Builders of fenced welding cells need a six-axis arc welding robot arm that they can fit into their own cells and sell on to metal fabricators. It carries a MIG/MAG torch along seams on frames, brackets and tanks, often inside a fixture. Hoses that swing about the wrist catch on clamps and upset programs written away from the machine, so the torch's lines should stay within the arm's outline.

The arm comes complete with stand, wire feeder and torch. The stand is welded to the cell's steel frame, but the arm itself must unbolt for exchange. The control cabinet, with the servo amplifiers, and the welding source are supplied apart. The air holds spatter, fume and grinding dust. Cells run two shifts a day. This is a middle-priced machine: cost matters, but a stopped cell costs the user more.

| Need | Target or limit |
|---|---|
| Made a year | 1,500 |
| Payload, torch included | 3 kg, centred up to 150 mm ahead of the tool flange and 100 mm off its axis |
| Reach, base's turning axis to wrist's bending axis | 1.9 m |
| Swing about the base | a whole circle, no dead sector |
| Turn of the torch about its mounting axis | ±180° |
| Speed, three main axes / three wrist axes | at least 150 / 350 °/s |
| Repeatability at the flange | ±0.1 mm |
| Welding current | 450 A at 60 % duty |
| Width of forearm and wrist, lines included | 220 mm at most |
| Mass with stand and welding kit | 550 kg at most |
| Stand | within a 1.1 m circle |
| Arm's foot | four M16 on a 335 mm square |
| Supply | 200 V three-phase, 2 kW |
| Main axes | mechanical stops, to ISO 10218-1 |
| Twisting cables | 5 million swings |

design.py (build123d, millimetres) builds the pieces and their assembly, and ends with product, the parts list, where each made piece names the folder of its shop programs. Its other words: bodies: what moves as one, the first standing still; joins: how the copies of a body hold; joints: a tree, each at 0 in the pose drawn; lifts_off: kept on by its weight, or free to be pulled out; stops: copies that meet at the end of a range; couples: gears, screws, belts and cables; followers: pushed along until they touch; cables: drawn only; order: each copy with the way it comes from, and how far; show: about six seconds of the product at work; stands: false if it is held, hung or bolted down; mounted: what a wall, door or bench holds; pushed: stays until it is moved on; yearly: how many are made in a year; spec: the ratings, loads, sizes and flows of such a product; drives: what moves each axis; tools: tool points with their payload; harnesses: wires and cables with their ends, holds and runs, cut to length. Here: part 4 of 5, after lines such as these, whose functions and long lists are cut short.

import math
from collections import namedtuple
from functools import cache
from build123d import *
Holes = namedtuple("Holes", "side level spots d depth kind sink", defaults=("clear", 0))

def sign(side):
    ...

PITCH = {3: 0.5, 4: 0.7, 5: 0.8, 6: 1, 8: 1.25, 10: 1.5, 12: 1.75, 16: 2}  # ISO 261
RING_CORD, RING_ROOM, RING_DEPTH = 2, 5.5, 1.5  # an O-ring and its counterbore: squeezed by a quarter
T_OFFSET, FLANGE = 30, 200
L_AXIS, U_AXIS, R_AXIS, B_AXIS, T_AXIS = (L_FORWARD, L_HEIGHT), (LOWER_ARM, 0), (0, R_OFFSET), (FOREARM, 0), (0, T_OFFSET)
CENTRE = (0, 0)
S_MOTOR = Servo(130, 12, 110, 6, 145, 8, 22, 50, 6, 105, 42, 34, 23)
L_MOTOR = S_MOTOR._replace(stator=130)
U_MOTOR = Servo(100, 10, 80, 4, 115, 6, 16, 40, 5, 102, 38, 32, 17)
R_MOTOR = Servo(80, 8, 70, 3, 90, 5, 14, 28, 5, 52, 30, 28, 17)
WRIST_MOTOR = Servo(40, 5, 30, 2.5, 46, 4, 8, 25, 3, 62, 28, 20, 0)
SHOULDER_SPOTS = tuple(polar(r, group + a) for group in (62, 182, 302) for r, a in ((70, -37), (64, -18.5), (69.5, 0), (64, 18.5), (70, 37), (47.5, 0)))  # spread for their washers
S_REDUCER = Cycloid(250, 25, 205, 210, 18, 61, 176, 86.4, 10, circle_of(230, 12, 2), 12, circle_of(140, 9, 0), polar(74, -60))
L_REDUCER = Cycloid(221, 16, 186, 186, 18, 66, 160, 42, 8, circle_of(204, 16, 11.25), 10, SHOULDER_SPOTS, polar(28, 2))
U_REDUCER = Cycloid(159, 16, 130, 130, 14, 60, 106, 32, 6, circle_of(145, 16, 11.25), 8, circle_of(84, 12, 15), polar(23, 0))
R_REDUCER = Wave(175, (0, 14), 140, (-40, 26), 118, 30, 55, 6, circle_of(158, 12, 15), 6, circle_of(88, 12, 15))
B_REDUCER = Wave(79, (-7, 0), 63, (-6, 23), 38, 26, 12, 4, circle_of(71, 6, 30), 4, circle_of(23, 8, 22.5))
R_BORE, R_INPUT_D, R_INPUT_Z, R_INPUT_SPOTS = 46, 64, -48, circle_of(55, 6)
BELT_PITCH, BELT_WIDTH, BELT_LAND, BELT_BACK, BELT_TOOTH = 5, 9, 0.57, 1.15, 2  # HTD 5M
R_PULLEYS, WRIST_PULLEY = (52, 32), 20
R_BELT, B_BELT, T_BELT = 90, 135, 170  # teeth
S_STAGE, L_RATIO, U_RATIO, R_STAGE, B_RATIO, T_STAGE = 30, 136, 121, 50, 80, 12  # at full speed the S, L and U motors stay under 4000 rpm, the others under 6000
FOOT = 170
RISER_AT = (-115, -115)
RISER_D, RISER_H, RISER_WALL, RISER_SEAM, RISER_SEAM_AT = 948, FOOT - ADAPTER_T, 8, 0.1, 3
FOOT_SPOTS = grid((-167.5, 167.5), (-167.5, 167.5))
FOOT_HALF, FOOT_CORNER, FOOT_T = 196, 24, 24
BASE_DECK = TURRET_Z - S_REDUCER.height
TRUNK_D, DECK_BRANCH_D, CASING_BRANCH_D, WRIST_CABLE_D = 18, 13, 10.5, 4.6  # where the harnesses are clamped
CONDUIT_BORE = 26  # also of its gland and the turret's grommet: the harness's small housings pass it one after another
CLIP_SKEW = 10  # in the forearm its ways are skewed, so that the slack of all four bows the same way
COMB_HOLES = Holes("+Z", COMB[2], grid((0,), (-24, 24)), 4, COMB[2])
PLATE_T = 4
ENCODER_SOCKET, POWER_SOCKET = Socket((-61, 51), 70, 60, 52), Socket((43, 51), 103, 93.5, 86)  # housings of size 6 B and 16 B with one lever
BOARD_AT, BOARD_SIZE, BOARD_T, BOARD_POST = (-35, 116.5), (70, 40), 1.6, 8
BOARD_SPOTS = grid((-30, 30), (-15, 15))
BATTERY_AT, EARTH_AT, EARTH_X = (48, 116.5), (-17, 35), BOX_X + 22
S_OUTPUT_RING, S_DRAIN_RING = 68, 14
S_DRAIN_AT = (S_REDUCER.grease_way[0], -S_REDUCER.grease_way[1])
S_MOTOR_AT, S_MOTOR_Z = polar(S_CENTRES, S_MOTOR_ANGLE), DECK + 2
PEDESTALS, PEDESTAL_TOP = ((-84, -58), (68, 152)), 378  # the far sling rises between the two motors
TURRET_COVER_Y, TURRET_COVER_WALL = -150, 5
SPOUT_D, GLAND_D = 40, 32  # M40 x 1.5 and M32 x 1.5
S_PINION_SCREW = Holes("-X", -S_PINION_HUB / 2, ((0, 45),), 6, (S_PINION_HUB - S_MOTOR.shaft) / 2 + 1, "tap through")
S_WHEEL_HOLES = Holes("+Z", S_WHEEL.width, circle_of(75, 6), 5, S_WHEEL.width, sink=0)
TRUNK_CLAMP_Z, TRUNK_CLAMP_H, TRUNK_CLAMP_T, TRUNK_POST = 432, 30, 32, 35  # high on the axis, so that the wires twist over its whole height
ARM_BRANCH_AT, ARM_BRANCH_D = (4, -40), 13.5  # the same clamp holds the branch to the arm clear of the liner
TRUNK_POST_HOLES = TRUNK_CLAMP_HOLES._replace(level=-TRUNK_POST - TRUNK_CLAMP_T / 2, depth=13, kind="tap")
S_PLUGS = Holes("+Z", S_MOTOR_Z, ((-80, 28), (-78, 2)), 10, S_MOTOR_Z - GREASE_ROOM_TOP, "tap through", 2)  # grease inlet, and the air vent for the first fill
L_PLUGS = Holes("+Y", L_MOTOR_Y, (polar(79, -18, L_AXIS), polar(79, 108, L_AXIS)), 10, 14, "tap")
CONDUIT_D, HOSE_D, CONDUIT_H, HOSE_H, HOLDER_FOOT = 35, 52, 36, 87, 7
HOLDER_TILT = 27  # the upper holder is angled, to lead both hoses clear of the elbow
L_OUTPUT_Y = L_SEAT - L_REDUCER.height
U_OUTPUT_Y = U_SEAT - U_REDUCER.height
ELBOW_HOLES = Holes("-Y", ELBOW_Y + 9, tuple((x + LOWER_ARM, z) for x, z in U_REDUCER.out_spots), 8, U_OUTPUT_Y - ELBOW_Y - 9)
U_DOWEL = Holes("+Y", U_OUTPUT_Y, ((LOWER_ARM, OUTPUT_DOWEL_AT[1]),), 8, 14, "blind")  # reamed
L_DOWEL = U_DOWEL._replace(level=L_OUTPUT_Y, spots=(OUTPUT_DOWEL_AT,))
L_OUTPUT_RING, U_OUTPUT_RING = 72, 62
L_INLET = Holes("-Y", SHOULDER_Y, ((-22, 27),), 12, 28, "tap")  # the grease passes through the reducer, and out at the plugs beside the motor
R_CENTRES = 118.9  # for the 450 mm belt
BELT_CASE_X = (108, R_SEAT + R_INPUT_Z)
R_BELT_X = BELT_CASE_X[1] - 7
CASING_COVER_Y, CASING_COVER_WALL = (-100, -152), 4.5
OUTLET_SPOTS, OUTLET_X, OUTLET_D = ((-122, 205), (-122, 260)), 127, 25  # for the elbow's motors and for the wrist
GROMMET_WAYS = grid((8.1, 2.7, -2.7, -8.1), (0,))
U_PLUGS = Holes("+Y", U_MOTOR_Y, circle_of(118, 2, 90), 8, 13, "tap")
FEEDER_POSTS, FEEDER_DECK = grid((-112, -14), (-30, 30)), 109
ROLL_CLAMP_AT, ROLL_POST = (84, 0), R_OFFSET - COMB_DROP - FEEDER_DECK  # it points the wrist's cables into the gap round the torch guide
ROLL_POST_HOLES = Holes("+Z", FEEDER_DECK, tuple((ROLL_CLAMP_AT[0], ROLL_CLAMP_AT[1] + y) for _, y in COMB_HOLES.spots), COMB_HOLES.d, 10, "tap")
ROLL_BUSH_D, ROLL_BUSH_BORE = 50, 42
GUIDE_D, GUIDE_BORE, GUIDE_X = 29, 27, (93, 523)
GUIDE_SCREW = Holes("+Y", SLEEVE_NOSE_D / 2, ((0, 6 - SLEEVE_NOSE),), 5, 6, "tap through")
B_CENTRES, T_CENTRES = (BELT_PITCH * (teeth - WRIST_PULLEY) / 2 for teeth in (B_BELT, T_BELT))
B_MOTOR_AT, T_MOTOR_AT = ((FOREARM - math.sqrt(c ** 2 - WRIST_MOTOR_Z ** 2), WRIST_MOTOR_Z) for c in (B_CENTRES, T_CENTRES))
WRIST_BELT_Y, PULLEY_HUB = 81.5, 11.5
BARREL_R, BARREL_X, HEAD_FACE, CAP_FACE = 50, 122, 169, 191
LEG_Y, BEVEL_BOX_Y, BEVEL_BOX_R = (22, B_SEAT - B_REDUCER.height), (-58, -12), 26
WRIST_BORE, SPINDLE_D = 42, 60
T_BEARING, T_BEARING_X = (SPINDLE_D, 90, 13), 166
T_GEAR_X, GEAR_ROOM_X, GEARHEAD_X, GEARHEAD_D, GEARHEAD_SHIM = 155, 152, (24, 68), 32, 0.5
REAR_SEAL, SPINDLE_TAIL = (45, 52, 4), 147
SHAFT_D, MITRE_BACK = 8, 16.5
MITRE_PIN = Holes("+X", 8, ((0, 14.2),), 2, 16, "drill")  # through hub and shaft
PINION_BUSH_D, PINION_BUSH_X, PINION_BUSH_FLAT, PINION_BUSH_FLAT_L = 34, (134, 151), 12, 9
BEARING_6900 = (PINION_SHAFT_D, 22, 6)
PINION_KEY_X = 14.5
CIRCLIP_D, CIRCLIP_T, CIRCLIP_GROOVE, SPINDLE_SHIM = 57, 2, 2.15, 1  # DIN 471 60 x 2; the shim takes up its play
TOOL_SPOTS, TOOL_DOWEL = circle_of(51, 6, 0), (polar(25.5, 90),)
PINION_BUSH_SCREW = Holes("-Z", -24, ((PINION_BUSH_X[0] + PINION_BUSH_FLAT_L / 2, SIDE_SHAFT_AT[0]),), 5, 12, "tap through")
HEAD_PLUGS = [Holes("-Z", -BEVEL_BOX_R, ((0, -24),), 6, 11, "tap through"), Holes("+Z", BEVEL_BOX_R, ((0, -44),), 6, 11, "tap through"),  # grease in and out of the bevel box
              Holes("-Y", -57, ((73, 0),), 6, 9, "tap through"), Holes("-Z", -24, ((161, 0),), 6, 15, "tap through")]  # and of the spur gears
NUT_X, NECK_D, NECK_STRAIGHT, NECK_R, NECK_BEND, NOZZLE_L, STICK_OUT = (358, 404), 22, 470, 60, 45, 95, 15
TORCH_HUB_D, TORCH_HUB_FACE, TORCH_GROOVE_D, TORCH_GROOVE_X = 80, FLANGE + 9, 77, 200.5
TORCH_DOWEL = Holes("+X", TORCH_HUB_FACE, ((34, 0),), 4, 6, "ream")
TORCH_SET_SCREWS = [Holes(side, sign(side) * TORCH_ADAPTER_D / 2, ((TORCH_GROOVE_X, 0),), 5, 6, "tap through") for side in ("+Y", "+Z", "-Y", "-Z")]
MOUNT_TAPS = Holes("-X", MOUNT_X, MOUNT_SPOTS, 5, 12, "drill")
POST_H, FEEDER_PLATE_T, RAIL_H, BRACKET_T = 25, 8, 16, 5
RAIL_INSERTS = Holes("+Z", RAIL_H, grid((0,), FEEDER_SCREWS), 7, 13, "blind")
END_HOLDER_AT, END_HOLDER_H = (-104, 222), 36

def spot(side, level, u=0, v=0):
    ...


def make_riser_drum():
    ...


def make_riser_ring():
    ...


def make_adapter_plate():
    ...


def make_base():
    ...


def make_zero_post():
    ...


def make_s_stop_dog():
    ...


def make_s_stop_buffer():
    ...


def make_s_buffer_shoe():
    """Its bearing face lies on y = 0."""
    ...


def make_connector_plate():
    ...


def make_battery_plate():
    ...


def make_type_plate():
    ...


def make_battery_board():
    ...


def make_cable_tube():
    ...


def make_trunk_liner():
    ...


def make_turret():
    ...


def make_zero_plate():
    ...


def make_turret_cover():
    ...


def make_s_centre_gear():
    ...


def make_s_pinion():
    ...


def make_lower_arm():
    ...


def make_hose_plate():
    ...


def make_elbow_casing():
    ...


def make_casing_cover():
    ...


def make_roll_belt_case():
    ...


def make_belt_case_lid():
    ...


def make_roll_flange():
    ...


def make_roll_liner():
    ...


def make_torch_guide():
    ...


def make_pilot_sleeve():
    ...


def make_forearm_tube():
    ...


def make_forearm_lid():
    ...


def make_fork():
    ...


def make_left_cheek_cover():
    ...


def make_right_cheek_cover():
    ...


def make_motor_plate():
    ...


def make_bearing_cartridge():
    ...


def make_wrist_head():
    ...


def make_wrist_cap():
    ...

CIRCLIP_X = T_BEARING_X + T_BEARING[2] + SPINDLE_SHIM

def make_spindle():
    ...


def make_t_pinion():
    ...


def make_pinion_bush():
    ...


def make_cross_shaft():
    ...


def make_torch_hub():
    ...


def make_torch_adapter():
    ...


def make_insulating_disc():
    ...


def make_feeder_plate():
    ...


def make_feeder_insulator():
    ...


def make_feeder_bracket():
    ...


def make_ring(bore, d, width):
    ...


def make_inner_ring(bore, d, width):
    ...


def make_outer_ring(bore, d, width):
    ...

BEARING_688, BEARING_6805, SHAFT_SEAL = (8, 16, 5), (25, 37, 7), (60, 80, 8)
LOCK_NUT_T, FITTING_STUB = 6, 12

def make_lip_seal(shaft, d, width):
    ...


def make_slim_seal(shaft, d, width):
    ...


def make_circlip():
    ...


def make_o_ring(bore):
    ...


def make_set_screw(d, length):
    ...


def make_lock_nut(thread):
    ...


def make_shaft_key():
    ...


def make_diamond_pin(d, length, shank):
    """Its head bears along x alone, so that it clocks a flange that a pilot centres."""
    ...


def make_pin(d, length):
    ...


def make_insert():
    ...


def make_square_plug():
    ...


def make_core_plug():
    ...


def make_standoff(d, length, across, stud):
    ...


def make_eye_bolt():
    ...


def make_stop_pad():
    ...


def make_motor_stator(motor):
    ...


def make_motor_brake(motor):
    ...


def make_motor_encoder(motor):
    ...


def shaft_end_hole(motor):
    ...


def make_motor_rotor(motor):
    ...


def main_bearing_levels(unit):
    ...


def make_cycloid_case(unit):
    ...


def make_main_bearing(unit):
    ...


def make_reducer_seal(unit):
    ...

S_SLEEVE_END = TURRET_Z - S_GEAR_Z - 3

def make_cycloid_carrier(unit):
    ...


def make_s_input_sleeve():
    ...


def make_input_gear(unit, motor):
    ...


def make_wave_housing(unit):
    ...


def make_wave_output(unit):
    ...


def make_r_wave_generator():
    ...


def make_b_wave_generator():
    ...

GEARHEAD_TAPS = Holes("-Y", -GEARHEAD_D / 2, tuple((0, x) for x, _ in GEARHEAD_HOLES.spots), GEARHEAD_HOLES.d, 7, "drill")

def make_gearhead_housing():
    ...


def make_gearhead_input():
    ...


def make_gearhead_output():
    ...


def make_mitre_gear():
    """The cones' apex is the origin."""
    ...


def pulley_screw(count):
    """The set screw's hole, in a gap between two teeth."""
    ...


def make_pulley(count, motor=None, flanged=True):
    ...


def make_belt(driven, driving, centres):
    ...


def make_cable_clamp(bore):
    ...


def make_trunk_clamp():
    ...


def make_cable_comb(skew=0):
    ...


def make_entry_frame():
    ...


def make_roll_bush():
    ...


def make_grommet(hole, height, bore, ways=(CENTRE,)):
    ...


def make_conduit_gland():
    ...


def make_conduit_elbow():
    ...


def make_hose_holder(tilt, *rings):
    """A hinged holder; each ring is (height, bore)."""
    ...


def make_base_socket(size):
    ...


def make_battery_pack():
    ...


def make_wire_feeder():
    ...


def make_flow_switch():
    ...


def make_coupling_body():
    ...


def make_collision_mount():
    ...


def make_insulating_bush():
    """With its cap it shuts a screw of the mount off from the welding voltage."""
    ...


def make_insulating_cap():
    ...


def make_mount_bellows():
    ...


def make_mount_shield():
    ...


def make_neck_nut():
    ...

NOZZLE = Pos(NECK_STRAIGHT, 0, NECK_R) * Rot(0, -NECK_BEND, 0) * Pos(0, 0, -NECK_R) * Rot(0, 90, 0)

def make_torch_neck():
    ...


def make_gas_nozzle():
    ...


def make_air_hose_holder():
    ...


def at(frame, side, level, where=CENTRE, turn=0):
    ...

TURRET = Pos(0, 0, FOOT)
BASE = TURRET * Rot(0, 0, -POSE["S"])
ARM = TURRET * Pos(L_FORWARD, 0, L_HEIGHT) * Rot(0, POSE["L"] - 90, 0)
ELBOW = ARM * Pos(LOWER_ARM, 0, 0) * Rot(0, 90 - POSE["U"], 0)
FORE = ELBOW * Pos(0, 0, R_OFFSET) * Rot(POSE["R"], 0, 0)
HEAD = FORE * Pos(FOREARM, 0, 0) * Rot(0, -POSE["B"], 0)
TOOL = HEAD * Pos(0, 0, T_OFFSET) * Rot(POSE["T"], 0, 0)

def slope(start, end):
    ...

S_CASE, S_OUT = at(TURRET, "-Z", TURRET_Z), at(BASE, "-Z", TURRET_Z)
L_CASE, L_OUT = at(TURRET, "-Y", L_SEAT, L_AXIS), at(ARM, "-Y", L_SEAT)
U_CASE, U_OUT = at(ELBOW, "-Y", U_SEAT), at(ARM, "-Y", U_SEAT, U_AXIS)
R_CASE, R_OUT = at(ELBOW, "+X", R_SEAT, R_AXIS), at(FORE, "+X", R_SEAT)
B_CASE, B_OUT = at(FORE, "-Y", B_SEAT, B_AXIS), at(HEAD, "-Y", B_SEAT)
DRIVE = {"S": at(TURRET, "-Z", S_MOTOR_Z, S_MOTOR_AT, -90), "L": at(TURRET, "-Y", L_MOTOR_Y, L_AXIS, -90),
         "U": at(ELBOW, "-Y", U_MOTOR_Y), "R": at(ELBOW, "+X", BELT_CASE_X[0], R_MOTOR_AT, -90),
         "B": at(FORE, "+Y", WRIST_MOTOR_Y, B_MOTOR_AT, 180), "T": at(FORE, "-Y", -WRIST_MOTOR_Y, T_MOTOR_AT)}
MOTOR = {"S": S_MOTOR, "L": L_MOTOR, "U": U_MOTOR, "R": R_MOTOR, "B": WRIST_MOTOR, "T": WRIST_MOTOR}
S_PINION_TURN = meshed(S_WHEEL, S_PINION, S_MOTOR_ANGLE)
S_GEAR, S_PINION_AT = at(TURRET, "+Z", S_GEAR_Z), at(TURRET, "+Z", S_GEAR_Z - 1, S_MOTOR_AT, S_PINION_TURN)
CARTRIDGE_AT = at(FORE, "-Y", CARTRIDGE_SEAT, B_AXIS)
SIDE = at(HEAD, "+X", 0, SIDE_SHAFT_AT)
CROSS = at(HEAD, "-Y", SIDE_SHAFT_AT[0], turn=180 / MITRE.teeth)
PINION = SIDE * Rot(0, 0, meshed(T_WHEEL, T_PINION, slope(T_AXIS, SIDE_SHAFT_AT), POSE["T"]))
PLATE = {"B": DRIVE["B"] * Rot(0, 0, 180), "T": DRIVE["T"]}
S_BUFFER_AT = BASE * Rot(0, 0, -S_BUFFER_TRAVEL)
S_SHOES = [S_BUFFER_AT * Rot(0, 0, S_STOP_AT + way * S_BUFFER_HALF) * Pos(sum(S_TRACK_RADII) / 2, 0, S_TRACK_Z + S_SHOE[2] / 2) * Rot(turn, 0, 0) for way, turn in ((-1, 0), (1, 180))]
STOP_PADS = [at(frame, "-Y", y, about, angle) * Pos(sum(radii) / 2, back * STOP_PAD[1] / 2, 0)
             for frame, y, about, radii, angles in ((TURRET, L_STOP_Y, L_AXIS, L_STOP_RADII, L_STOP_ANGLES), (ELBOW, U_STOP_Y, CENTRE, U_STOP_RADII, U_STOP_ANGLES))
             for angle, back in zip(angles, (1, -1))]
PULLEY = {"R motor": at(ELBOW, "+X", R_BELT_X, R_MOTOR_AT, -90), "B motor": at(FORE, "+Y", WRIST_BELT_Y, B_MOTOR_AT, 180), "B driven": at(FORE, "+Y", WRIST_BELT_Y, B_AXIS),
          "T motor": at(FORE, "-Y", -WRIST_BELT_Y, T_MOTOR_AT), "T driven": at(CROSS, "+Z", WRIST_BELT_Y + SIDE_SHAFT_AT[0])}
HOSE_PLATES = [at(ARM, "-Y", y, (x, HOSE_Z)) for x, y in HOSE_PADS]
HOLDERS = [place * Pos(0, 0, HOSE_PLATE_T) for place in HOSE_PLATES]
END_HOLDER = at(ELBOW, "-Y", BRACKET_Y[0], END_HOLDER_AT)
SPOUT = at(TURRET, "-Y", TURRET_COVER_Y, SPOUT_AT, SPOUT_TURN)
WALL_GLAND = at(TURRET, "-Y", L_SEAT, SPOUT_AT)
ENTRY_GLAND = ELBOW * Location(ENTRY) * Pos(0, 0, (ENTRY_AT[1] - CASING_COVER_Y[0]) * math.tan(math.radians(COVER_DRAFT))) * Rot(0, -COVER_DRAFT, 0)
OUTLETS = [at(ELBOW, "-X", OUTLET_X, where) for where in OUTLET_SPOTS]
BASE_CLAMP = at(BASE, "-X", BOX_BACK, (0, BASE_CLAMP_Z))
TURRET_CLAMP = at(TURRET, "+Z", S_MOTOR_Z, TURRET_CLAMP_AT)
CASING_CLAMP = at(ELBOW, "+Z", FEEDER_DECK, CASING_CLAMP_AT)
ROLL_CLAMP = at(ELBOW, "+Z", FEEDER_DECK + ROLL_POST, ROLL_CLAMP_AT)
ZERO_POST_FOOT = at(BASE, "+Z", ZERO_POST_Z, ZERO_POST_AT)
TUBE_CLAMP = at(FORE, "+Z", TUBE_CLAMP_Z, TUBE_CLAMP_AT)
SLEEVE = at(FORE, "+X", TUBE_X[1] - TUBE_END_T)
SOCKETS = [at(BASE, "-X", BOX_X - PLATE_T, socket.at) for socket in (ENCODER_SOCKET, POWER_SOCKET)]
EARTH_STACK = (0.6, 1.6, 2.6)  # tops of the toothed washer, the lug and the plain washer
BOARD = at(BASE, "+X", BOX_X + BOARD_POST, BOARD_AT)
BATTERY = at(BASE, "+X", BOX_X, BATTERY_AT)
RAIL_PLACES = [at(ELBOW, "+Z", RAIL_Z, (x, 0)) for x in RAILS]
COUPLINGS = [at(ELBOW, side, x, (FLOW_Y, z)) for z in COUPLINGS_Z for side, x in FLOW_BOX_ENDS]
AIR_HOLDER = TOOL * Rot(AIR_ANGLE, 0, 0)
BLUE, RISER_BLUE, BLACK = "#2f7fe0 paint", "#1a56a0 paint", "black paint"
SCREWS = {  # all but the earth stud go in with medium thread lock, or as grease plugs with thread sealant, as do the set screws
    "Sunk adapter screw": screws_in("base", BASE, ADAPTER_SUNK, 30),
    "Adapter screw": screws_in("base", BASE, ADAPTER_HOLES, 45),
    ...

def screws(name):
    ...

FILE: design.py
def under(name, drop, piece):
    """A washer or sleeve on each screw of a kind."""
    return [place * Pos(0, 0, -drop) * piece for place in SCREWS[name].places]


def o_ring(face, side, bore):
    return at(face, side, sign(side) * RING_DEPTH / 2) * make_o_ring(bore)


def set_screw(hub, shaft, d, length, where=CENTRE):
    return at(hub, "-X", -shaft / 2 - length, where) * make_set_screw(d, length)


def main_bearings(frame, unit):
    return [frame * Pos(0, 0, z) * make_main_bearing(unit) for z in main_bearing_levels(unit)]


if __name__ == "__main__":
    assembly = Compound(children=[
        at(BASE, "+Z", -FOOT, RISER_AT, RISER_SEAM_AT) * make_riser_drum(),  # Riser drum-1
        BASE * make_riser_ring(),  # Riser ring-1
        BASE * make_adapter_plate(),  # Adapter plate-1
        BASE * make_base(),  # Base-1
        *[at(BASE, "+Z", FOOT_T, p) * make_ring(17, 30, 3) for p in FOOT_SPOTS],  # Foot washer
        BASE * make_cable_tube(),  # Cable tube-1
        BASE * make_trunk_liner(),  # Trunk liner-1
        BASE * make_type_plate(),  # Type plate-1
        TURRET * make_zero_plate(),  # Zero plate-1
        ZERO_POST_FOOT * make_zero_post(),  # Zero post-1
        BASE * make_connector_plate(),  # Connector plate-1
        BASE * make_battery_plate(),  # Battery plate-1
        SOCKETS[0] * make_base_socket(ENCODER_SOCKET),  # Encoder socket-1
        SOCKETS[1] * make_base_socket(POWER_SOCKET),  # Power socket-1
        *[at(BOARD, "+Z", -BOARD_POST, p) * make_standoff(3, BOARD_POST, 5.5, PLATE_T) for p in BOARD_SPOTS],  # Board standoff
        BOARD * make_battery_board(),  # Battery board-1
        BATTERY * make_battery_pack(),  # Backup battery-1
        at(BASE, "-X", EARTH_X, EARTH_AT) * make_ring(5.3, 10, EARTH_STACK[0]),  # Earth washer-1
        at(BASE, "-X", EARTH_X - EARTH_STACK[1], EARTH_AT) * make_ring(5.3, 10, 1),  # Lug washer-1
        BASE_CLAMP * make_entry_frame(),  # Base cable clamp-1
        S_BUFFER_AT * make_s_stop_buffer(),  # S stop buffer-1
        *[place * make_s_buffer_shoe() for place in S_SHOES],  # S buffer shoe
        TURRET * make_s_stop_dog(),  # S stop dog-1
        TURRET * make_turret(),  # Turret-1
        TURRET * make_turret_cover(),  # Turret cover-1
        *[at(TURRET, "+Z", PEDESTAL_TOP, p, 90) * make_eye_bolt() for p in PEDESTALS],  # Eye bolt
        at(TURRET, "-Z", S_MOTOR_Z - 7) * make_lip_seal(*SHAFT_SEAL),  # Cable tube seal-1
        TURRET_CLAMP * make_cable_clamp(DECK_BRANCH_D),  # Turret cable clamp-1
        *[at(TURRET, "+Y", TRUNK_POST_HOLES.level, p) * make_standoff(TRUNK_POST_HOLES.d, TRUNK_POST, 10, 10) for p in TRUNK_POST_HOLES.spots],  # Trunk clip post
        TURRET * make_trunk_clamp(),  # Trunk cable clip-1
        WALL_GLAND * make_grommet(GLAND_D, 6, CONDUIT_BORE),  # Turret grommet-1
        SPOUT * make_conduit_elbow(),  # Conduit elbow-1
        at(SPOUT, "-Z", -TURRET_COVER_WALL) * make_lock_nut(SPOUT_D),  # Elbow lock nut-1
        S_CASE * make_s_input_sleeve(),  # S reducer input-1
        S_GEAR * make_s_centre_gear(),  # S centre gear-1
        S_PINION_AT * make_s_pinion(),  # S pinion-1
        set_screw(S_PINION_AT, S_MOTOR.shaft, S_PINION_SCREW.d, 8, *S_PINION_SCREW.spots),  # S pinion set screw-1
        o_ring(at(BASE, "+Z", BASE_DECK), "-Z", S_OUTPUT_RING),  # S output O-ring-1
        o_ring(at(BASE, "+Z", BASE_DECK, S_DRAIN_AT), "-Z", S_DRAIN_RING),  # S drain O-ring-1
        o_ring(at(ARM, "+Y", L_OUTPUT_Y), "-Z", L_OUTPUT_RING),  # L output O-ring-1
        o_ring(at(ARM, "+Y", U_OUTPUT_Y, U_AXIS), "-Z", U_OUTPUT_RING),  # U output O-ring-1
        o_ring(S_CASE, "-Z", S_REDUCER.spigot),  # S case O-ring-1
        o_ring(L_CASE, "-Z", L_REDUCER.spigot),  # L case O-ring-1
        o_ring(U_CASE, "-Z", U_REDUCER.spigot),  # U case O-ring-1
        o_ring(DRIVE["S"], "+Z", S_MOTOR.pilot),  # S motor O-ring-1
        o_ring(DRIVE["L"], "+Z", L_MOTOR.pilot),  # L motor O-ring-1
        o_ring(DRIVE["U"], "+Z", U_MOTOR.pilot),  # U motor O-ring-1
        S_CASE * make_cycloid_case(S_REDUCER),  # S reducer case-1
        S_OUT * make_cycloid_carrier(S_REDUCER),  # S reducer output-1
        *main_bearings(S_CASE, S_REDUCER),  # S main bearing
        at(S_CASE, "-Z", S_REDUCER.height - 7) * make_reducer_seal(S_REDUCER),  # S reducer seal-1
        L_CASE * make_cycloid_case(L_REDUCER),  # L reducer case-1
        L_OUT * make_cycloid_carrier(L_REDUCER),  # L reducer output-1
        *main_bearings(L_CASE, L_REDUCER),  # L main bearing
        at(L_CASE, "-Z", L_REDUCER.height - 7) * make_reducer_seal(L_REDUCER),  # L reducer seal-1
        U_CASE * make_cycloid_case(U_REDUCER),  # U reducer case-1
        U_OUT * make_cycloid_carrier(U_REDUCER),  # U reducer output-1
        *main_bearings(U_CASE, U_REDUCER),  # U main bearing
        at(U_CASE, "-Z", U_REDUCER.height - 7) * make_reducer_seal(U_REDUCER),  # U reducer seal-1
        DRIVE["L"] * make_input_gear(L_REDUCER, L_MOTOR),  # L reducer input-1
        DRIVE["U"] * make_input_gear(U_REDUCER, U_MOTOR),  # U reducer input-1
        DRIVE["S"] * make_motor_stator(S_MOTOR),  # S motor stator-1
        at(TURRET, "-Z", S_MOTOR_Z, S_MOTOR_AT, -S_PINION_TURN) * make_motor_rotor(S_MOTOR),  # S motor rotor-1
        DRIVE["S"] * make_motor_brake(S_MOTOR),  # S motor brake-1
        DRIVE["S"] * make_motor_encoder(S_MOTOR),  # S motor encoder-1
        DRIVE["L"] * make_motor_stator(L_MOTOR),  # L motor stator-1
        DRIVE["L"] * make_motor_rotor(L_MOTOR),  # L motor rotor-1
        DRIVE["L"] * make_motor_brake(L_MOTOR),  # L motor brake-1
        DRIVE["L"] * make_motor_encoder(L_MOTOR),  # L motor encoder-1
        DRIVE["U"] * make_motor_stator(U_MOTOR),  # U motor stator-1
        DRIVE["U"] * make_motor_rotor(U_MOTOR),  # U motor rotor-1
        DRIVE["U"] * make_motor_brake(U_MOTOR),  # U motor brake-1
        DRIVE["U"] * make_motor_encoder(U_MOTOR),  # U motor encoder-1
        DRIVE["R"] * make_motor_stator(R_MOTOR),  # R motor stator-1
        DRIVE["R"] * make_motor_rotor(R_MOTOR),  # R motor rotor-1
        DRIVE["R"] * make_motor_brake(R_MOTOR),  # R motor brake-1
        DRIVE["R"] * make_motor_encoder(R_MOTOR),  # R motor encoder-1
        DRIVE["B"] * make_motor_stator(WRIST_MOTOR),  # B motor stator-1
        DRIVE["B"] * make_motor_rotor(WRIST_MOTOR),  # B motor rotor-1
        DRIVE["B"] * make_motor_brake(WRIST_MOTOR),  # B motor brake-1
        DRIVE["B"] * make_motor_encoder(WRIST_MOTOR),  # B motor encoder-1
        DRIVE["T"] * make_motor_stator(WRIST_MOTOR),  # T motor stator-1
        DRIVE["T"] * make_motor_rotor(WRIST_MOTOR),  # T motor rotor-1
        DRIVE["T"] * make_motor_brake(WRIST_MOTOR),  # T motor brake-1
        DRIVE["T"] * make_motor_encoder(WRIST_MOTOR),  # T motor encoder-1
        ARM * make_lower_arm(),  # Lower arm-1
        *[place * make_stop_pad() for place in STOP_PADS],  # Stop pad
        at(ARM, "-Y", L_INLET.level, *L_INLET.spots) * make_square_plug(),  # L inlet plug-1
        at(ARM, "+Y", L_DOWEL.level - L_DOWEL.depth, *L_DOWEL.spots) * make_diamond_pin(L_DOWEL.d, 24, L_DOWEL.depth),  # L output dowel-1
        at(ARM, "+Y", U_DOWEL.level - U_DOWEL.depth, *U_DOWEL.spots) * make_diamond_pin(U_DOWEL.d, 24, U_DOWEL.depth),  # U output dowel-1
        *[place * make_hose_plate() for place in HOSE_PLATES],  # Hose plate
        HOLDERS[0] * make_hose_holder(0, (CONDUIT_H, CONDUIT_D), (HOSE_H, HOSE_D)),  # Lower hose holder-1
        HOLDERS[1] * make_hose_holder(HOLDER_TILT, (CONDUIT_H, CONDUIT_D), (HOSE_H, HOSE_D)),  # Upper hose holder-1
        ELBOW * make_elbow_casing(),  # Elbow casing-1
        ELBOW * make_casing_cover(),  # Casing cover-1
        ENTRY_GLAND * make_conduit_gland(),  # Conduit gland-1
        at(ENTRY_GLAND, "-Z", -CASING_COVER_WALL - 0.1, turn=30) * make_lock_nut(GLAND_D),  # Gland lock nut-1
        OUTLETS[0] * make_grommet(OUTLET_D, 4, CASING_BRANCH_D),  # Casing grommet-1
        OUTLETS[1] * make_grommet(OUTLET_D, 4, WRIST_CABLE_D, GROMMET_WAYS),  # Wrist grommet-1
        CASING_CLAMP * make_cable_clamp(CASING_BRANCH_D),  # Casing cable clamp-1
        *[at(ELBOW, "+Z", FEEDER_DECK, p) * make_standoff(COMB_HOLES.d, ROLL_POST, 8, 8) for p in ROLL_POST_HOLES.spots],  # Roll clamp post
        ROLL_CLAMP * make_cable_comb(),  # Roll cable clamp-1
        at(ELBOW, "-X", BELT_CASE_X[0], R_AXIS) * make_roll_bush(),  # Roll mouth bush-1
        R_CASE * make_wave_housing(R_REDUCER),  # R reducer case-1
        R_OUT * make_wave_output(R_REDUCER),  # R reducer output-1
        R_CASE * make_r_wave_generator(),  # R reducer input-1
        at(ELBOW, "+X", R_BELT_X, R_AXIS) * make_pulley(R_PULLEYS[0]),  # R driven pulley-1
        PULLEY["R motor"] * make_pulley(R_PULLEYS[1], R_MOTOR, False),  # R motor pulley-1
        at(ELBOW, "+X", R_BELT_X, R_AXIS) * make_belt(*R_PULLEYS, R_CENTRES),  # R belt-1
        ELBOW * make_roll_belt_case(),  # Roll belt case-1
        ELBOW * make_belt_case_lid(),  # Belt case lid-1
        FORE * make_roll_flange(),  # Roll flange-1
        FORE * make_roll_liner(),  # Roll liner-1
        FORE * make_forearm_tube(),  # Forearm tube-1
        FORE * make_forearm_lid(),  # Forearm lid-1
        TUBE_CLAMP * make_cable_comb(CLIP_SKEW),  # Forearm cable clip-1
        SLEEVE * make_pilot_sleeve(),  # Pilot sleeve-1
        FORE * make_torch_guide(),  # Torch guide-1
        at(SLEEVE, "+Y", GUIDE_D / 2 + GUIDE_SCREW.depth, *GUIDE_SCREW.spots) * make_set_screw(GUIDE_SCREW.d, GUIDE_SCREW.depth),  # Guide set screw-1
        FORE * make_fork(),  # Fork-1
        FORE * make_left_cheek_cover(),  # Left cheek cover-1
        FORE * make_right_cheek_cover(),  # Right cheek cover-1
        *[place * make_motor_plate() for place in PLATE.values()],  # Motor plate
        B_CASE * make_wave_housing(B_REDUCER),  # B reducer case-1
        B_OUT * make_wave_output(B_REDUCER),  # B reducer output-1
        B_CASE * make_b_wave_generator(),  # B reducer input-1
        PULLEY["B motor"] * make_pulley(WRIST_PULLEY, WRIST_MOTOR),  # B motor pulley-1
        PULLEY["B driven"] * make_pulley(WRIST_PULLEY, WRIST_MOTOR),  # B driven pulley-1
        at(FORE, "-Y", WRIST_BELT_Y, B_AXIS, slope(B_AXIS, B_MOTOR_AT)) * make_belt(WRIST_PULLEY, WRIST_PULLEY, B_CENTRES),  # B belt-1
        PULLEY["T motor"] * make_pulley(WRIST_PULLEY, WRIST_MOTOR),  # T motor pulley-1
        PULLEY["T driven"] * make_pulley(WRIST_PULLEY, WRIST_MOTOR),  # T driven pulley-1
        *[set_screw(hub, MOTOR[name[0]].shaft, 3, 8) for name, hub in PULLEY.items()],  # Pulley set screw
        at(FORE, "-Y", -WRIST_BELT_Y, B_AXIS, slope(B_AXIS, T_MOTOR_AT)) * make_belt(WRIST_PULLEY, WRIST_PULLEY, T_CENTRES),  # T belt-1
        CARTRIDGE_AT * make_bearing_cartridge(),  # Bearing cartridge-1
        *[CARTRIDGE_AT * Pos(0, 0, z) * make_outer_ring(*BEARING_688) for z in (-17, -4)],  # Cross shaft bearing outer
        *[CARTRIDGE_AT * Pos(0, 0, z) * make_inner_ring(*BEARING_688) for z in (-17, -4)],  # Cross shaft bearing inner
        CARTRIDGE_AT * Pos(0, 0, -17) * make_outer_ring(*BEARING_6805),  # B support bearing outer-1
        CARTRIDGE_AT * Pos(0, 0, -17) * make_inner_ring(*BEARING_6805),  # B support bearing inner-1
        CROSS * make_cross_shaft(),  # Cross shaft-1
        CROSS * make_shaft_key(),  # Cross shaft key-1
        *[place * make_mitre_gear() for place in (CROSS, SIDE)],  # Mitre gear
        *[at(hub, "-X", MITRE_PIN.level, *MITRE_PIN.spots) * make_pin(MITRE_PIN.d, MITRE_PIN.depth) for hub in (CROSS, SIDE)],  # Mitre pin
        *[CARTRIDGE_AT * Pos(0, 0, z) * make_ring(SHAFT_D + 0.1, 10.5, 1) for z in (-18, 1)],  # Cross shaft shim
        HEAD * make_wrist_head(),  # Wrist head-1
        at(HEAD, "+Y", BEVEL_BOX_Y[1]) * make_core_plug(),  # Core plug-1
        *[at(HEAD, plug.side, plug.level - sign(plug.side), *plug.spots) * make_set_screw(plug.d, 6) for plug in HEAD_PLUGS],  # Wrist grease plug
        SIDE * make_pinion_bush(),  # Pinion bush-1
        at(SIDE, "-Z", PINION_BUSH_X[1]) * make_outer_ring(*BEARING_6900),  # Pinion bearing outer-1
        at(SIDE, "-Z", PINION_BUSH_X[1]) * make_inner_ring(*BEARING_6900),  # Pinion bearing inner-1
        at(SIDE, "-Z", GEARHEAD_X[0]) * make_ring(24, 31.8, GEARHEAD_SHIM),  # Gearhead shim-1
        SIDE * make_gearhead_housing(),  # T reducer case-1
        SIDE * make_gearhead_input(),  # T reducer input-1
        PINION * make_gearhead_output(),  # T reducer output-1
        at(HEAD, "-Z", -PINION_BUSH_FLAT - 12, *PINION_BUSH_SCREW.spots) * make_set_screw(PINION_BUSH_SCREW.d, 12),  # Bush set screw-1
        PINION * make_t_pinion(),  # T pinion-1
        PINION * Pos(0, 0, PINION_KEY_X) * make_shaft_key(),  # Pinion key-1
        TOOL * make_spindle(),  # Spindle-1
        at(TOOL, "+X", T_BEARING_X) * make_outer_ring(*T_BEARING),  # T bearing outer-1
        at(TOOL, "+X", T_BEARING_X) * make_inner_ring(*T_BEARING),  # T bearing inner-1
        at(TOOL, "-X", CIRCLIP_X) * make_ring(SPINDLE_D + 0.1, 68, SPINDLE_SHIM),  # Spindle shim-1
        at(TOOL, "+X", CIRCLIP_X) * make_circlip(),  # Spindle circlip-1
        HEAD * make_wrist_cap(),  # Wrist cap-1
        at(HEAD, "-X", CAP_FACE, T_AXIS) * make_lip_seal(*SHAFT_SEAL),  # Spindle seal-1
        at(HEAD, "+X", GEAR_ROOM_X - REAR_SEAL[2], T_AXIS) * make_slim_seal(*REAR_SEAL),  # Spindle rear seal-1
        at(TOOL, "+X", FLANGE - 6, TOOL_DOWEL[0]) * make_ring(0, 4, 10),  # Tool dowel-1
        TOOL * make_torch_hub(),  # Torch hub-1
        at(TOOL, "+X", TORCH_HUB_FACE - TORCH_DOWEL.depth, *TORCH_DOWEL.spots) * make_ring(0, 4, 10),  # Torch dowel-1
        *[at(TOOL, hole.side, sign(hole.side) * (TORCH_GROOVE_D / 2 + 6), *hole.spots) * make_set_screw(hole.d, 6) for hole in TORCH_SET_SCREWS],  # Torch set screw
        TOOL * make_torch_adapter(),  # Torch adapter-1
        TOOL * make_insulating_disc(),  # Insulating disc-1
        TOOL * make_collision_mount(),  # Collision mount-1
        TOOL * make_mount_bellows(),  # Mount bellows-1
        TOOL * make_mount_shield(),  # Mount shield-1
        TOOL * make_neck_nut(),  # Neck socket-1
        AIR_HOLDER * make_air_hose_holder(),  # Air hose holder-1
        TOOL * make_torch_neck(),  # Torch neck-1
        TOOL * NOZZLE * make_gas_nozzle(),  # Gas nozzle-1
        *[at(ELBOW, "+Z", FEEDER_DECK, p) * make_standoff(8, POST_H, 13, 12) for p in FEEDER_POSTS],  # Feeder post
        ELBOW * make_feeder_plate(),  # Feeder plate-1
        *[place * make_feeder_insulator() for place in RAIL_PLACES],  # Feeder insulator
        *[at(place, "+Z", RAIL_H, p) * make_insert() for place in RAIL_PLACES for p in RAIL_INSERTS.spots],  # Feeder insert
        ELBOW * make_feeder_bracket(),  # Feeder bracket-1
        ELBOW * make_wire_feeder(),  # Wire feeder-1
        END_HOLDER * make_hose_holder(0, (END_HOLDER_H, HOSE_D)),  # End hose holder-1
        ELBOW * make_flow_switch(),  # Flow switch-1
        *[place * make_coupling_body() for place in COUPLINGS],  # Water coupling
        *[place * Pos(0, 0, 12) * make_ring(13, 18, 14) for place in COUPLINGS[:2]],  # Return coupling sleeve
        *[place * Pos(0, 0, 12) * make_ring(13, 18, 14) for place in COUPLINGS[2:]],  # Supply coupling sleeve
        *under("S grease plug", 1, make_ring(10.2, 14, 1)),  # S plug washer
        *under("S drain plug", 1.5, make_ring(12.2, 18, 1.5)),  # S drain washer
        *under("U output screw", 1.6, make_ring(8.4, 16, 1.6)),  # U output washer
        *under("L output screw", 2, make_ring(10.5, 20, 2)),  # L output washer
        *under("B output screw", 0.5, make_ring(4.3, 8, 0.5)),  # B output washer
        *under("L grease plug", 1, make_ring(10.2, 14, 1)),  # L plug washer
        *under("U grease plug", 1, make_ring(8.2, 12, 1)),  # U plug washer
        *under("Belt case screw", 1, make_ring(5.3, 10, 1)),  # Belt case washer
        *under("Insulator screw", 1.6, make_ring(6.4, 12, 1.6)),  # Insulator washer
        *under("Insulator screw", 8.6, make_ring(6.4, 8.9, 7)),  # Insulator sleeve
        *under("Mount screw", 1, make_ring(5.3, 10, 1)),  # Mount washer
        *under("Mount screw", 3, make_insulating_bush()),  # Insulating bush
        *under("Mount screw", -11, make_insulating_cap()),  # Insulating cap
        *screws("Sunk adapter screw"),  # Sunk adapter screw
        *screws("Adapter screw"),  # Adapter screw

        *screws("Foot screw"),  # Foot screw
        *screws("Connector plate screw"),  # Connector plate screw
        *screws("Battery plate screw"),  # Battery plate screw
        *screws("Socket screw"),  # Socket screw
        *screws("Earth stud"),  # Earth stud
        *screws("Board screw"),  # Board screw
        *screws("Battery screw"),  # Battery screw
        *screws("S output screw"),  # S output screw
        *screws("S case screw"),  # S case screw
        *screws("S dog screw"),  # S dog screw
        *screws("S gear screw"),  # S gear screw
        *screws("S motor screw"),  # S motor screw
        *screws("S grease plug"),  # S grease plug
        *screws("S drain plug"),  # S drain plug
        *screws("L grease plug"),  # L grease plug
        *screws("Shipping stay screw"),  # Shipping stay screw
        *screws("L input screw"),  # L input screw
        *screws("L case screw"),  # L case screw
        *screws("L motor screw"),  # L motor screw
        *screws("Turret cover screw"),  # Turret cover screw
        *screws("Base clamp screw"),  # Base clamp screw
        *screws("Trunk clip screw"),  # Trunk clip screw
        *screws("Turret clamp screw"),  # Turret clamp screw
        *screws("L output screw"),  # L output screw
        *screws("U output screw"),  # U output screw
        *screws("U inlet plug"),  # U inlet plug
        *screws("Hose plate screw"),  # Hose plate screw
        *screws("Holder screw"),  # Holder screw
        *screws("U case screw"),  # U case screw
        *screws("U motor screw"),  # U motor screw
        *screws("U input screw"),  # U input screw
        *screws("U grease plug"),  # U grease plug
        *screws("R case screw"),  # R case screw
        *screws("R pulley screw"),  # R pulley screw
        *screws("R motor screw"),  # R motor screw
        *screws("Belt case screw"),  # Belt case screw
        *screws("Casing cover screw"),  # Casing cover screw
        *screws("Casing clamp screw"),  # Casing clamp screw
        *screws("Roll clamp screw"),  # Roll clamp screw
        *screws("Belt lid screw"),  # Belt lid screw
        *screws("Lug screw"),  # Lug screw
        *screws("Feeder plate screw"),  # Feeder plate screw
        *screws("Insulator screw"),  # Insulator screw
        *screws("Feeder screw"),  # Feeder screw
        *screws("End holder screw"),  # End holder screw
        *screws("Flow switch screw"),  # Flow switch screw
        *screws("R output screw"),  # R output screw
        *screws("Tube screw"),  # Tube screw
        *screws("Fork screw"),  # Fork screw
        *screws("Clip screw"),  # Clip screw
        *screws("Strip screw"),  # Strip screw
        *screws("Zero pad screw"),  # Zero pad screw
        *screws("Zero post screw"),  # Zero post screw
        *screws("Lid screw"),  # Lid screw
        *screws("B case screw"),  # B case screw
        *screws("B motor screw"),  # B motor screw
        *screws("T motor screw"),  # T motor screw
        *screws("B plate screw"),  # B plate screw
        *screws("T plate screw"),  # T plate screw
        *screws("Cartridge screw"),  # Cartridge screw
        *screws("Left cover screw"),  # Left cover screw
        *screws("Right cover screw"),  # Right cover screw
        *screws("B output screw"),  # B output screw
        *screws("Gearhead screw"),  # Gearhead screw
        *screws("Wrist cap screw"),  # Wrist cap screw
        *screws("Torch hub screw"),  # Torch hub screw
        *screws("Mount screw"),  # Mount screw
    ])


# ================================================================ pieces
def point(frame, *local):
    return [round(v, 3) for v in (frame * Pos(*(local or (0, 0, 0)))).position]


def way(frame, side="+Z"):
    return [round(v, 6) for v in (frame * Pos(spot(side, sign(side)))).position - frame.position]


def threads(holes, male=False):
    return [{"male": male, "d": holes.d, "pitch": PITCH[holes.d], "from": list(spot(holes.side, holes.level, *p)),
             "to": list(spot(holes.side, holes.level - sign(holes.side) * holes.depth, *p))} for p in holes.spots]


def stud(d, length):
    return threads(Holes("+Z", 0, (CENTRE,), d, length), True)


def fitting_thread(d, length):
    """Male down from a fitting's shoulder, female up through its nut."""
    return [{"male": length < 0, "d": d, "pitch": 1.5, "from": [0, 0, 0], "to": [0, 0, length]}]


def output_threads(unit):
    return threads(Holes("+Z", unit.height, unit.out_spots, unit.out_screw, 2 * unit.out_screw))


PIECES, BODIES = {}, {"base": []}


def enter(name, bodies, entry):
    """Lists a piece, and each of its copies on the body that carries it."""
    PIECES[name] = entry
    for k, body in enumerate([bodies] if isinstance(bodies, str) else bodies):
        BODIES.setdefault(body, []).append(f"{name}-{k + 1}")


def made(name, bodies, material, finish):
    enter(name, bodies, {"folder": name.lower().replace(" ", "_"), "material": material, "finish": finish})


def bought(name, bodies, what, material=None, finish=None, grams=None, **more):
    enter(name, bodies, {key: value for key, value in dict(bought=what, material=material, finish=finish, grams=grams, **more).items() if value})


def copies(*names):
    return [copy for name in names for body in BODIES.values() for copy in body if name in (copy, copy.rpartition("-")[0])]


# The maker ages the aluminium castings to T6 before machining, and lays covers, plates and the wrist cap on liquid gasket
STEEL, IRON, CAST_ALU, ALU, GEAR_STEEL = "mild steel S235", "cast iron", "aluminium A356", "aluminium 6061-T6", "alloy steel 42CrMo4"
made("Riser drum", "base", STEEL, RISER_BLUE)
made("Riser ring", "base", STEEL, RISER_BLUE)
made("Adapter plate", "base", STEEL, RISER_BLUE)
made("Base", "base", IRON, BLUE)
made("Cable tube", "base", "steel C45", "blackened steel")
made("Trunk liner", "base", "PA6", "black plastic")
made("S stop buffer", "S stop", "TPU", "#c8781e plastic")  # 60 Shore D
made("S buffer shoe", ["S stop"] * 2, "structural steel S355", "blackened steel")
made("S stop dog", "turret", "steel C45", "blackened steel")
made("Zero post", "base", "aluminium 6061-T6", BLUE)
made("Type plate", "base", "aluminium 5052-H32", "black anodised aluminium")
made("Connector plate", "base", STEEL, BLUE)
made("Battery plate", "base", STEEL, BLUE)
made("Battery board", "base", "FR4", "green")
made("Turret", "turret", IRON, BLUE)
made("Turret cover", "turret", CAST_ALU, BLUE)
made("Zero plate", "turret", "aluminium 5052-H32", "anodised aluminium")
made("S centre gear", "S input", GEAR_STEEL, "steel")
made("S pinion", "S rotor", GEAR_STEEL, "steel")
made("Lower arm", "lower arm", CAST_ALU, BLUE)
made("Hose plate", ["lower arm"] * 2, STEEL, "zinc steel")
made("Elbow casing", "elbow", CAST_ALU, BLUE)
made("Casing cover", "elbow", CAST_ALU, BLUE)
made("Roll belt case", "elbow", CAST_ALU, BLACK)
made("Belt case lid", "elbow", "aluminium 5052-H32", BLACK)
made("Feeder plate", "elbow", "aluminium 5052-H32", "aluminium")
made("Feeder insulator", ["elbow"] * 2, "acetal (POM)", "white plastic")
made("Feeder bracket", "elbow", STEEL, "zinc steel")
made("Roll flange", "forearm", ALU, BLUE)
made("Roll liner", "forearm", ALU, "aluminium")
made("Forearm tube", "forearm", CAST_ALU, BLUE)
made("Forearm lid", "forearm", "aluminium 5052-H32", BLUE)
made("Pilot sleeve", "forearm", ALU, "aluminium")
made("Torch guide", "forearm", "stainless steel 304", "stainless steel")
made("Fork", "forearm", CAST_ALU, BLUE)
made("Left cheek cover", "forearm", CAST_ALU, BLUE)
made("Right cheek cover", "forearm", CAST_ALU, BLUE)
made("Motor plate", ["forearm"] * 2, STEEL, "zinc steel")
made("Bearing cartridge", "forearm", "steel C45", "blackened steel")
made("Cross shaft", "cross shaft", "alloy steel 42CrMo4", "steel")
made("Pinion bush", "wrist", "steel C45", "steel")
made("Wrist head", "wrist", CAST_ALU, BLUE)
made("Wrist cap", "wrist", CAST_ALU, BLUE)
made("T pinion", "T pinion", GEAR_STEEL, "steel")
made("Spindle", "tool", GEAR_STEEL, "steel")
made("Torch hub", "tool", ALU, "anodised aluminium")
made("Torch adapter", "tool", ALU, "#9c2a48 anodised aluminium")
made("Insulating disc", "tool", "phenolic laminate", "#6b3a3a plastic")

_wrist_motor = "100 W, 0.32 N m at 0.9 A, up to 6000 rpm, with 0.35 N m"
for _axis, _body, _rating, _grams in (("S", "turret", "1.3 kW, 8.3 N m at 10.7 A, up to 4000 rpm, with 12 N m", 8200), ("L", "turret", "1.8 kW, 11.5 N m at 16.7 A, up to 4000 rpm, with 19 N m", 10300),
                                      ("U", "elbow", "0.85 kW, 4.3 N m at 6.8 A, up to 4000 rpm, with 6 N m", 4600), ("R", "elbow", "400 W, 1.27 N m at 2.8 A, up to 6000 rpm, with 1.5 N m", 2100),
                                      ("B", "forearm", _wrist_motor, 650), ("T", "forearm", _wrist_motor, 650)):
    for _part, _share in (("stator", 0.58), ("rotor", 0.22), ("brake", 0.15), ("encoder", 0.05)):
        bought(f"{_axis} motor {_part}", f"{_axis} rotor" if _part == "rotor" else _body, f"AC servo motor 200 V, {_rating} brake 24 V, oil seal and absolute encoder",
               "steel", "steel" if _part == "rotor" else BLACK, round(_grams * _share), threads=threads(shaft_end_hole(MOTOR[_axis])) * (_part == "rotor" and _axis not in "BT"))
for _axis, _unit, _case, _output, _input, _what, _grams in (
        ("S", S_REDUCER, "turret", "base", "S input", f"hollow cycloidal reducer 100C, {S_STAGE} to 1, 980 N m", 19500),
        ("L", L_REDUCER, "turret", "lower arm", "L rotor", f"cycloidal reducer 125N, {L_RATIO} to 1, 1225 N m", 15500),
        ("U", U_REDUCER, "elbow", "lower arm", "U rotor", f"cycloidal reducer 42N, {U_RATIO} to 1, 412 N m", 6800)):
    bought(f"{_axis} reducer case", _case, _what, "alloy steel", BLUE if _axis == "L" else "grey steel", round(0.3 * _grams))
    bought(f"{_axis} reducer output", _output, _what, "alloy steel", "steel", round(0.6 * _grams), threads=output_threads(_unit))
    bought(f"{_axis} main bearing", [_case] * 2, _what, "bearing steel", "bright steel", round(0.03 * _grams))
    bought(f"{_axis} reducer seal", _case, _what, "rubber NBR", "black rubber", 40)
    bought(f"{_axis} reducer input", _input, _what, "alloy steel", "bright steel", round(0.035 * _grams),
           threads=threads(Holes("-Z", S_SLEEVE_END, S_WHEEL_HOLES.spots, 5, 12)) * (_axis == "S"))
for _axis, _bodies, _what, _masses, _threads in (
        ("R", ("elbow", "forearm", "R input"), "strain wave reducer with through bore 46 and pulley flange, size 40, 50 to 1, 137 N m, sealed and greased for life", (5236, 1540, 660),
         ([], output_threads(R_REDUCER), threads(Holes("-Z", R_INPUT_Z, R_INPUT_SPOTS, 4, 7.5)))),
        ("B", ("forearm", "wrist", "B input"), "strain wave reducer, unit 17, 80 to 1, 22 N m, with crossed roller bearing, sealed and greased for life", (460, 140, 90), ([], output_threads(B_REDUCER), [])),
        ("T", ("wrist", "T pinion", "side shaft"), f"precision planetary gearbox 32 mm, {T_STAGE} to 1, 5 N m, 3 arcmin, with input shaft and keyed hollow output, sealed", (125, 45, 45),
         (threads(GEARHEAD_TAPS), [], []))):
    for _part, _body, _grams, _list in zip(("case", "output", "input"), _bodies, _masses, _threads):
        bought(f"{_axis} reducer {_part}", _body, _what, "alloy steel", "grey steel" if _part == "case" else "bright steel", _grams, threads=_list)
for _name, _outer, _inner, _what, _grams in (("Cross shaft bearing", ["forearm"] * 2, ["cross shaft"] * 2, "688-2RS, 8 x 16 x 5", 4), ("B support bearing", "wrist", "forearm", "6805-2RS, 25 x 37 x 7", 22)):
    for _part, _body in (("outer", _outer), ("inner", _inner)):
        bought(f"{_name} {_part}", _body, f"ball bearing with contact seals {_what}", "bearing steel", "bright steel", _grams / 2)
bought("Pinion bearing outer", "wrist", "BEARING 6900")
bought("Pinion bearing inner", "T pinion", "BEARING 6900")
bought("T bearing outer", "wrist", "crossed roller bearing 60 x 90 x 13, static 24 kN", "bearing steel", "ground steel", 200)
bought("T bearing inner", "tool", "crossed roller bearing 60 x 90 x 13, static 24 kN", "bearing steel", "ground steel", 100)
bought("R driven pulley", "R input", "timing pulley HTD 5M, 52 teeth, 9 mm belt, bore 46, centring recess 64 H7, six screw holes", "aluminium 6061", "aluminium", 120)
bought("R motor pulley", "R rotor", "timing pulley HTD 5M, 32 teeth, 9 mm belt, bore 14, keyway", "aluminium 6061", "aluminium", 50, threads=threads(pulley_screw(R_PULLEYS[1])))
for _name, _body in (("B motor pulley", "B rotor"), ("B driven pulley", "B input"), ("T motor pulley", "T rotor"), ("T driven pulley", "cross shaft")):
    bought(_name, _body, "timing pulley HTD 5M, 20 teeth, 9 mm belt, bore 8, keyway", "aluminium 6061", "aluminium", 25, threads=threads(pulley_screw(WRIST_PULLEY)))
for _name, _body, _teeth in (("R belt", "elbow", R_BELT), ("B belt", "forearm", B_BELT), ("T belt", "forearm", T_BELT)):
    bought(_name, _body, f"timing belt HTD 5M, 9 wide, endless, {_teeth * BELT_PITCH} long, {_teeth} teeth", "rubber", "black rubber", round(0.17 * _teeth), flexible=True)
bought("Mitre gear", ["cross shaft", "side shaft"], "mitre bevel gear, module 1, 20 teeth, bore 8, teeth hardened, hub with pin hole", "alloy steel", "blackened steel", 14)
bought("Pulley set screw", ["R rotor", "B rotor", "B input", "T rotor", "cross shaft"], "ISO4026 M3x8")
bought("Mitre pin", ["cross shaft", "side shaft"], "coiled spring pin ISO 8750, 2 x 16", "spring steel", "blackened steel", 0.3)
bought("S pinion set screw", "S rotor", "ISO4026 M6x8")
bought("Guide set screw", "forearm", "ISO4026 M5x6")  # at 0.5 N m: it holds thirty times the guide's weight, and the close socket keeps the tube round
bought("Cross shaft shim", ["cross shaft"] * 2, "shim for a bearing's inner ring, 8 x 10.5 x 1, chosen to set the backlash", "steel", "steel", 0.3)
bought("Gearhead shim", "wrist", "shim 24 x 31.8 x 0.5, chosen to set the backlash", "steel", "steel", 1.3)
bought("Spindle shim", "tool", "shim 60 x 68 x 1, chosen to leave no end play", "steel", "steel", 6)
for _name, _body, _bore in (("S output", "base", S_OUTPUT_RING), ("S case", "turret", S_REDUCER.spigot), ("L case", "turret", L_REDUCER.spigot), ("U case", "elbow", U_REDUCER.spigot),
                            ("S motor", "turret", S_MOTOR.pilot), ("L motor", "turret", L_MOTOR.pilot), ("U motor", "elbow", U_MOTOR.pilot),
                            ("S drain", "base", S_DRAIN_RING), ("L output", "lower arm", L_OUTPUT_RING), ("U output", "lower arm", U_OUTPUT_RING)):
    bought(f"{_name} O-ring", _body, f"ORING {_bore}x{RING_CORD}", "rubber NBR")
for _axis, _body, _d in (("S", "turret", S_PLUGS.d), ("L", "turret", L_PLUGS.d), ("U", "elbow", U_PLUGS.d)):
    bought(f"{_axis} plug washer", [_body] * 2, f"flat sealing ring DIN 7603 {_d} x {_d + 4} x 1, copper, for M{_d}", "copper", "copper", 0.6)
bought("S drain washer", "base", "flat sealing ring DIN 7603 12 x 18 x 1.5, copper, for M12", "copper", "copper", 1.8)
bought("L inlet plug", "lower arm", "square head screw plug M12", "steel", "zinc steel", 20, threads=stud(L_INLET.d, 12))
bought("Wrist grease plug", ["wrist"] * len(HEAD_PLUGS), "ISO4026 M6x6", finish=BLUE)
bought("Cable tube seal", "turret", "rotary shaft seal 60 x 80 x 8, type A, nbr", "rubber", "black rubber", 40)
bought("Spindle seal", "wrist", "rotary shaft seal 60 x 80 x 8, type A, nbr", "rubber", "black rubber", 40)
bought("Spindle rear seal", "wrist", "rotary shaft seal 45 x 52 x 4, type G, nbr", "rubber", "black rubber", 4)
bought("Spindle circlip", "tool", "shaft circlip DIN 471 60 x 2, groove 57 x 2.15", "spring steel", "blackened steel", 13, flexible=True)
bought("Core plug", "wrist", "core plug DIN 443, 32", "steel", "zinc steel", 9)
bought("Bush set screw", "wrist", "ISO4026 M5x12")
bought("Tool dowel", "tool", "ISO2338 4x10")
bought("Torch dowel", "tool", "ISO2338 4x10")
bought("Torch set screw", ["tool"] * len(TORCH_SET_SCREWS), "ISO4026 M5x6", finish="stainless steel")
for _axis in "LU":
    bought(f"{_axis} output dowel", "lower arm", "diamond dowel pin, hardened and ground, 8 x 24", "bearing steel", "ground steel", 9)
bought("L output washer", ["lower arm"] * len(SHOULDER_SPOTS), "ISO7089 M10", finish=BLUE)  # 300 HV
bought("B output washer", ["wrist"] * len(B_REDUCER.out_spots), "small washer ISO 7092, 4.3 x 8 x 0.5, 300 HV", "steel", "blackened steel", 0.15)
bought("U output washer", ["lower arm"] * len(ELBOW_HOLES.spots), "ISO7089 M8", finish=BLUE)  # 300 HV
for _name, _body in (("Cross shaft key", "cross shaft"), ("Pinion key", "T pinion")):
    bought(_name, _body, "parallel key DIN 6885 A 3 x 3 x 12", "steel", "steel", 1)
bought("Lug washer", "base", "ISO7089 M5")
bought("Earth washer", "base", "toothed lock washer DIN 6798 A 5.3", "spring steel", "zinc steel", 0.3)
bought("Belt case washer", ["elbow"] * 4, "ISO7089 M5")
bought("Insulator washer", ["elbow"] * 4, "ISO7089 M6")
bought("Insulator sleeve", ["elbow"] * 4, "compression limiter M6 x 7, for a 9 mm hole", "steel", "zinc steel", 1.6)
bought("Mount washer", ["tool"] * 6, "ISO7089 M5")
bought("Insulating bush", ["tool"] * 6, "insulating cup bush M5 x 12", "phenolic laminate", "#6b3a3a plastic", 1.3)
bought("Insulating cap", ["tool"] * 6, "push-in cap for an insulating cup bush M5", "PA6", "black plastic", 0.7)
bought("Feeder insert", ["elbow"] * 4, "INSERT M6x12")
bought("Foot washer", ["base"] * 4, "ISO7089 M16")
bought("Eye bolt", ["turret"] * 2, "eye bolt DIN580 M12, 340 kg", "steel", BLUE, 180, threads=stud(12, 20.5))
bought("Stop pad", ["turret"] * 2 + ["elbow"] * 2, "buffer pad 30 x 20 x 6, urethane 95 Shore A", "rubber", "black rubber", 4)
bought("Board standoff", ["base"] * 4, "hexagon standoff M3 x 8, male and female", "brass", "brass", 2, threads=stud(3, PLATE_T) + threads(Holes("+Z", BOARD_POST, (CENTRE,), 3, 6)))
for _name, _body, _d, _length, _stud, _grams in (("Feeder post", ["elbow"] * 4, 8, POST_H, 12, 26), ("Trunk clip post", ["turret"] * 2, TRUNK_POST_HOLES.d, TRUNK_POST, 10, 20),
                                                 ("Roll clamp post", ["elbow"] * 2, COMB_HOLES.d, ROLL_POST, 8, 24)):
    bought(_name, _body, f"hexagon standoff M{_d} x {_length}, male and female", "steel", "zinc steel", _grams, threads=stud(_d, _stud) + threads(Holes("+Z", _length, (CENTRE,), _d, 0.75 * _length)))
bought("Encoder socket", "base", "rectangular bulkhead connector, size 6 B with one lever, 42 gilded contacts", "aluminium", "grey paint", 140)
bought("Power socket", "base", "rectangular bulkhead connector, size 16 B with one lever, 250 V, 6 contacts 40 A, 36 contacts 10 A and two earth terminals", "aluminium", "grey paint", 230)
bought("Backup battery", "base", "encoder backup pack, lithium primary 3.6 V, with protection and lead", "plastic", "black plastic", 45)
bought("Base cable clamp", "base", f"split cable entry frame with strain relief, {TRUNK_D} mm", "PA6", "black plastic", 60)
for _name, _body, _bore in (("Turret cable clamp", "turret", DECK_BRANCH_D), ("Casing cable clamp", "elbow", CASING_BRANCH_D)):
    bought(_name, _body, f"split cable clamp, {_bore} mm", "PA6", "black plastic", 12)
bought("Trunk cable clip", "turret", f"hinged twin block clamp with rubber lining, {TRUNK_D} and {ARM_BRANCH_D} mm, for two M6", "PA6", "black plastic", 65)
for _name, _body in (("Roll cable clamp", "elbow"), ("Forearm cable clip", "forearm")):
    bought(_name, _body, f"split saddle clamp for four cables of {WRIST_CABLE_D} mm", "PA6", "black plastic", 11)
bought("Roll mouth bush", "elbow", f"bell-mouthed cable bushing, {ROLL_BUSH_D}, bore {ROLL_BUSH_BORE}", "PA6", "black plastic", 9)
bought("Turret grommet", "turret", f"open grommet with barbs, {GLAND_D}, bore {CONDUIT_BORE}", "rubber", "black rubber", 8)
bought("Casing grommet", "elbow", f"slit grommet with barbs, {OUTLET_D}, for {CASING_BRANCH_D} mm", "rubber", "black rubber", 5)
bought("Wrist grommet", "elbow", f"slit grommet with barbs, {OUTLET_D}, for four cables of {WRIST_CABLE_D} mm", "rubber", "black rubber", 7)
bought("Conduit elbow", "turret", "conduit elbow fitting, 35 mm, M40 x 1.5", "PA6", BLUE, 45, threads=fitting_thread(SPOUT_D, -FITTING_STUB))
bought("Elbow lock nut", "turret", "lock nut for fittings, M40 x 1.5", "brass", "nickel", 30, threads=fitting_thread(SPOUT_D, LOCK_NUT_T))
bought("Conduit gland", "elbow", "straight conduit fitting, 35 mm, M32 x 1.5", "PA6", "black plastic", 16, threads=fitting_thread(GLAND_D, -FITTING_STUB))
bought("Gland lock nut", "elbow", "lock nut for fittings, M32 x 1.5", "brass", "nickel", 23, threads=fitting_thread(GLAND_D, LOCK_NUT_T))
bought("Lower hose holder", "lower arm", "hinged twin conduit holder, 35 and 52 mm", "PA6", "black plastic", 110)
bought("Upper hose holder", "lower arm", "hinged twin conduit holder, angled, 35 and 52 mm", "PA6", "black plastic", 110)
bought("End hose holder", "elbow", "hinged conduit holder, 52 mm", "PA6", "black plastic", 80)
bought("Wire feeder", "elbow", "robot wire feeder, four rolls, 42 V, 0.8 to 1.6 mm", "aluminium", "#aab4bc paint", 4200)
_switch = "coolant flow switch with quick couplings"
bought("Flow switch", "elbow", _switch, "PC", "#d5dad6 plastic", 260)
bought("Water coupling", ["elbow"] * 4, _switch, "brass", "brass", 40)
bought("Return coupling sleeve", ["elbow"] * 2, _switch, "aluminium", "#b0282e anodised aluminium", 5)
bought("Supply coupling sleeve", ["elbow"] * 2, _switch, "aluminium", "#2458a8 anodised aluminium", 5)
_mount = "torch collision mount with switches, water-cooled, 500 A"
_neck_thread = {"d": NECK_D + 4, "pitch": 1.5, "from": [NUT_X[1], 0, 0], "to": [NUT_X[0] + 10, 0, 0]}
bought("Collision mount", "tool", _mount, "aluminium", "#55636b anodised aluminium", 620, threads=threads(MOUNT_TAPS))
bought("Mount bellows", "tool", _mount, "rubber", "black rubber", 90)
bought("Mount shield", "tool", _mount, "aluminium", "aluminium", 330)
bought("Neck socket", "tool", _mount, "aluminium", "aluminium", 170, threads=[_neck_thread | {"male": False}])
bought("Air hose holder", "tool", _mount, "aluminium", "#8e2026 anodised aluminium", 30)
bought("Torch neck", "tool", "MIG torch neck 45 degrees, water-cooled, with tip and nozzle", "copper", "stainless steel", 380, threads=[_neck_thread | {"male": True}])
bought("Gas nozzle", "tool", "MIG torch neck 45 degrees, water-cooled, with tip and nozzle", "copper", "blackened steel", 160)
for _name, _kind in SCREWS.items():
    bought(_name, [_kind.body] * len(_kind.places), f"ISO{7380 if _kind.button else 4762} M{_kind.d}x{_kind.length}", finish=_kind.finish)
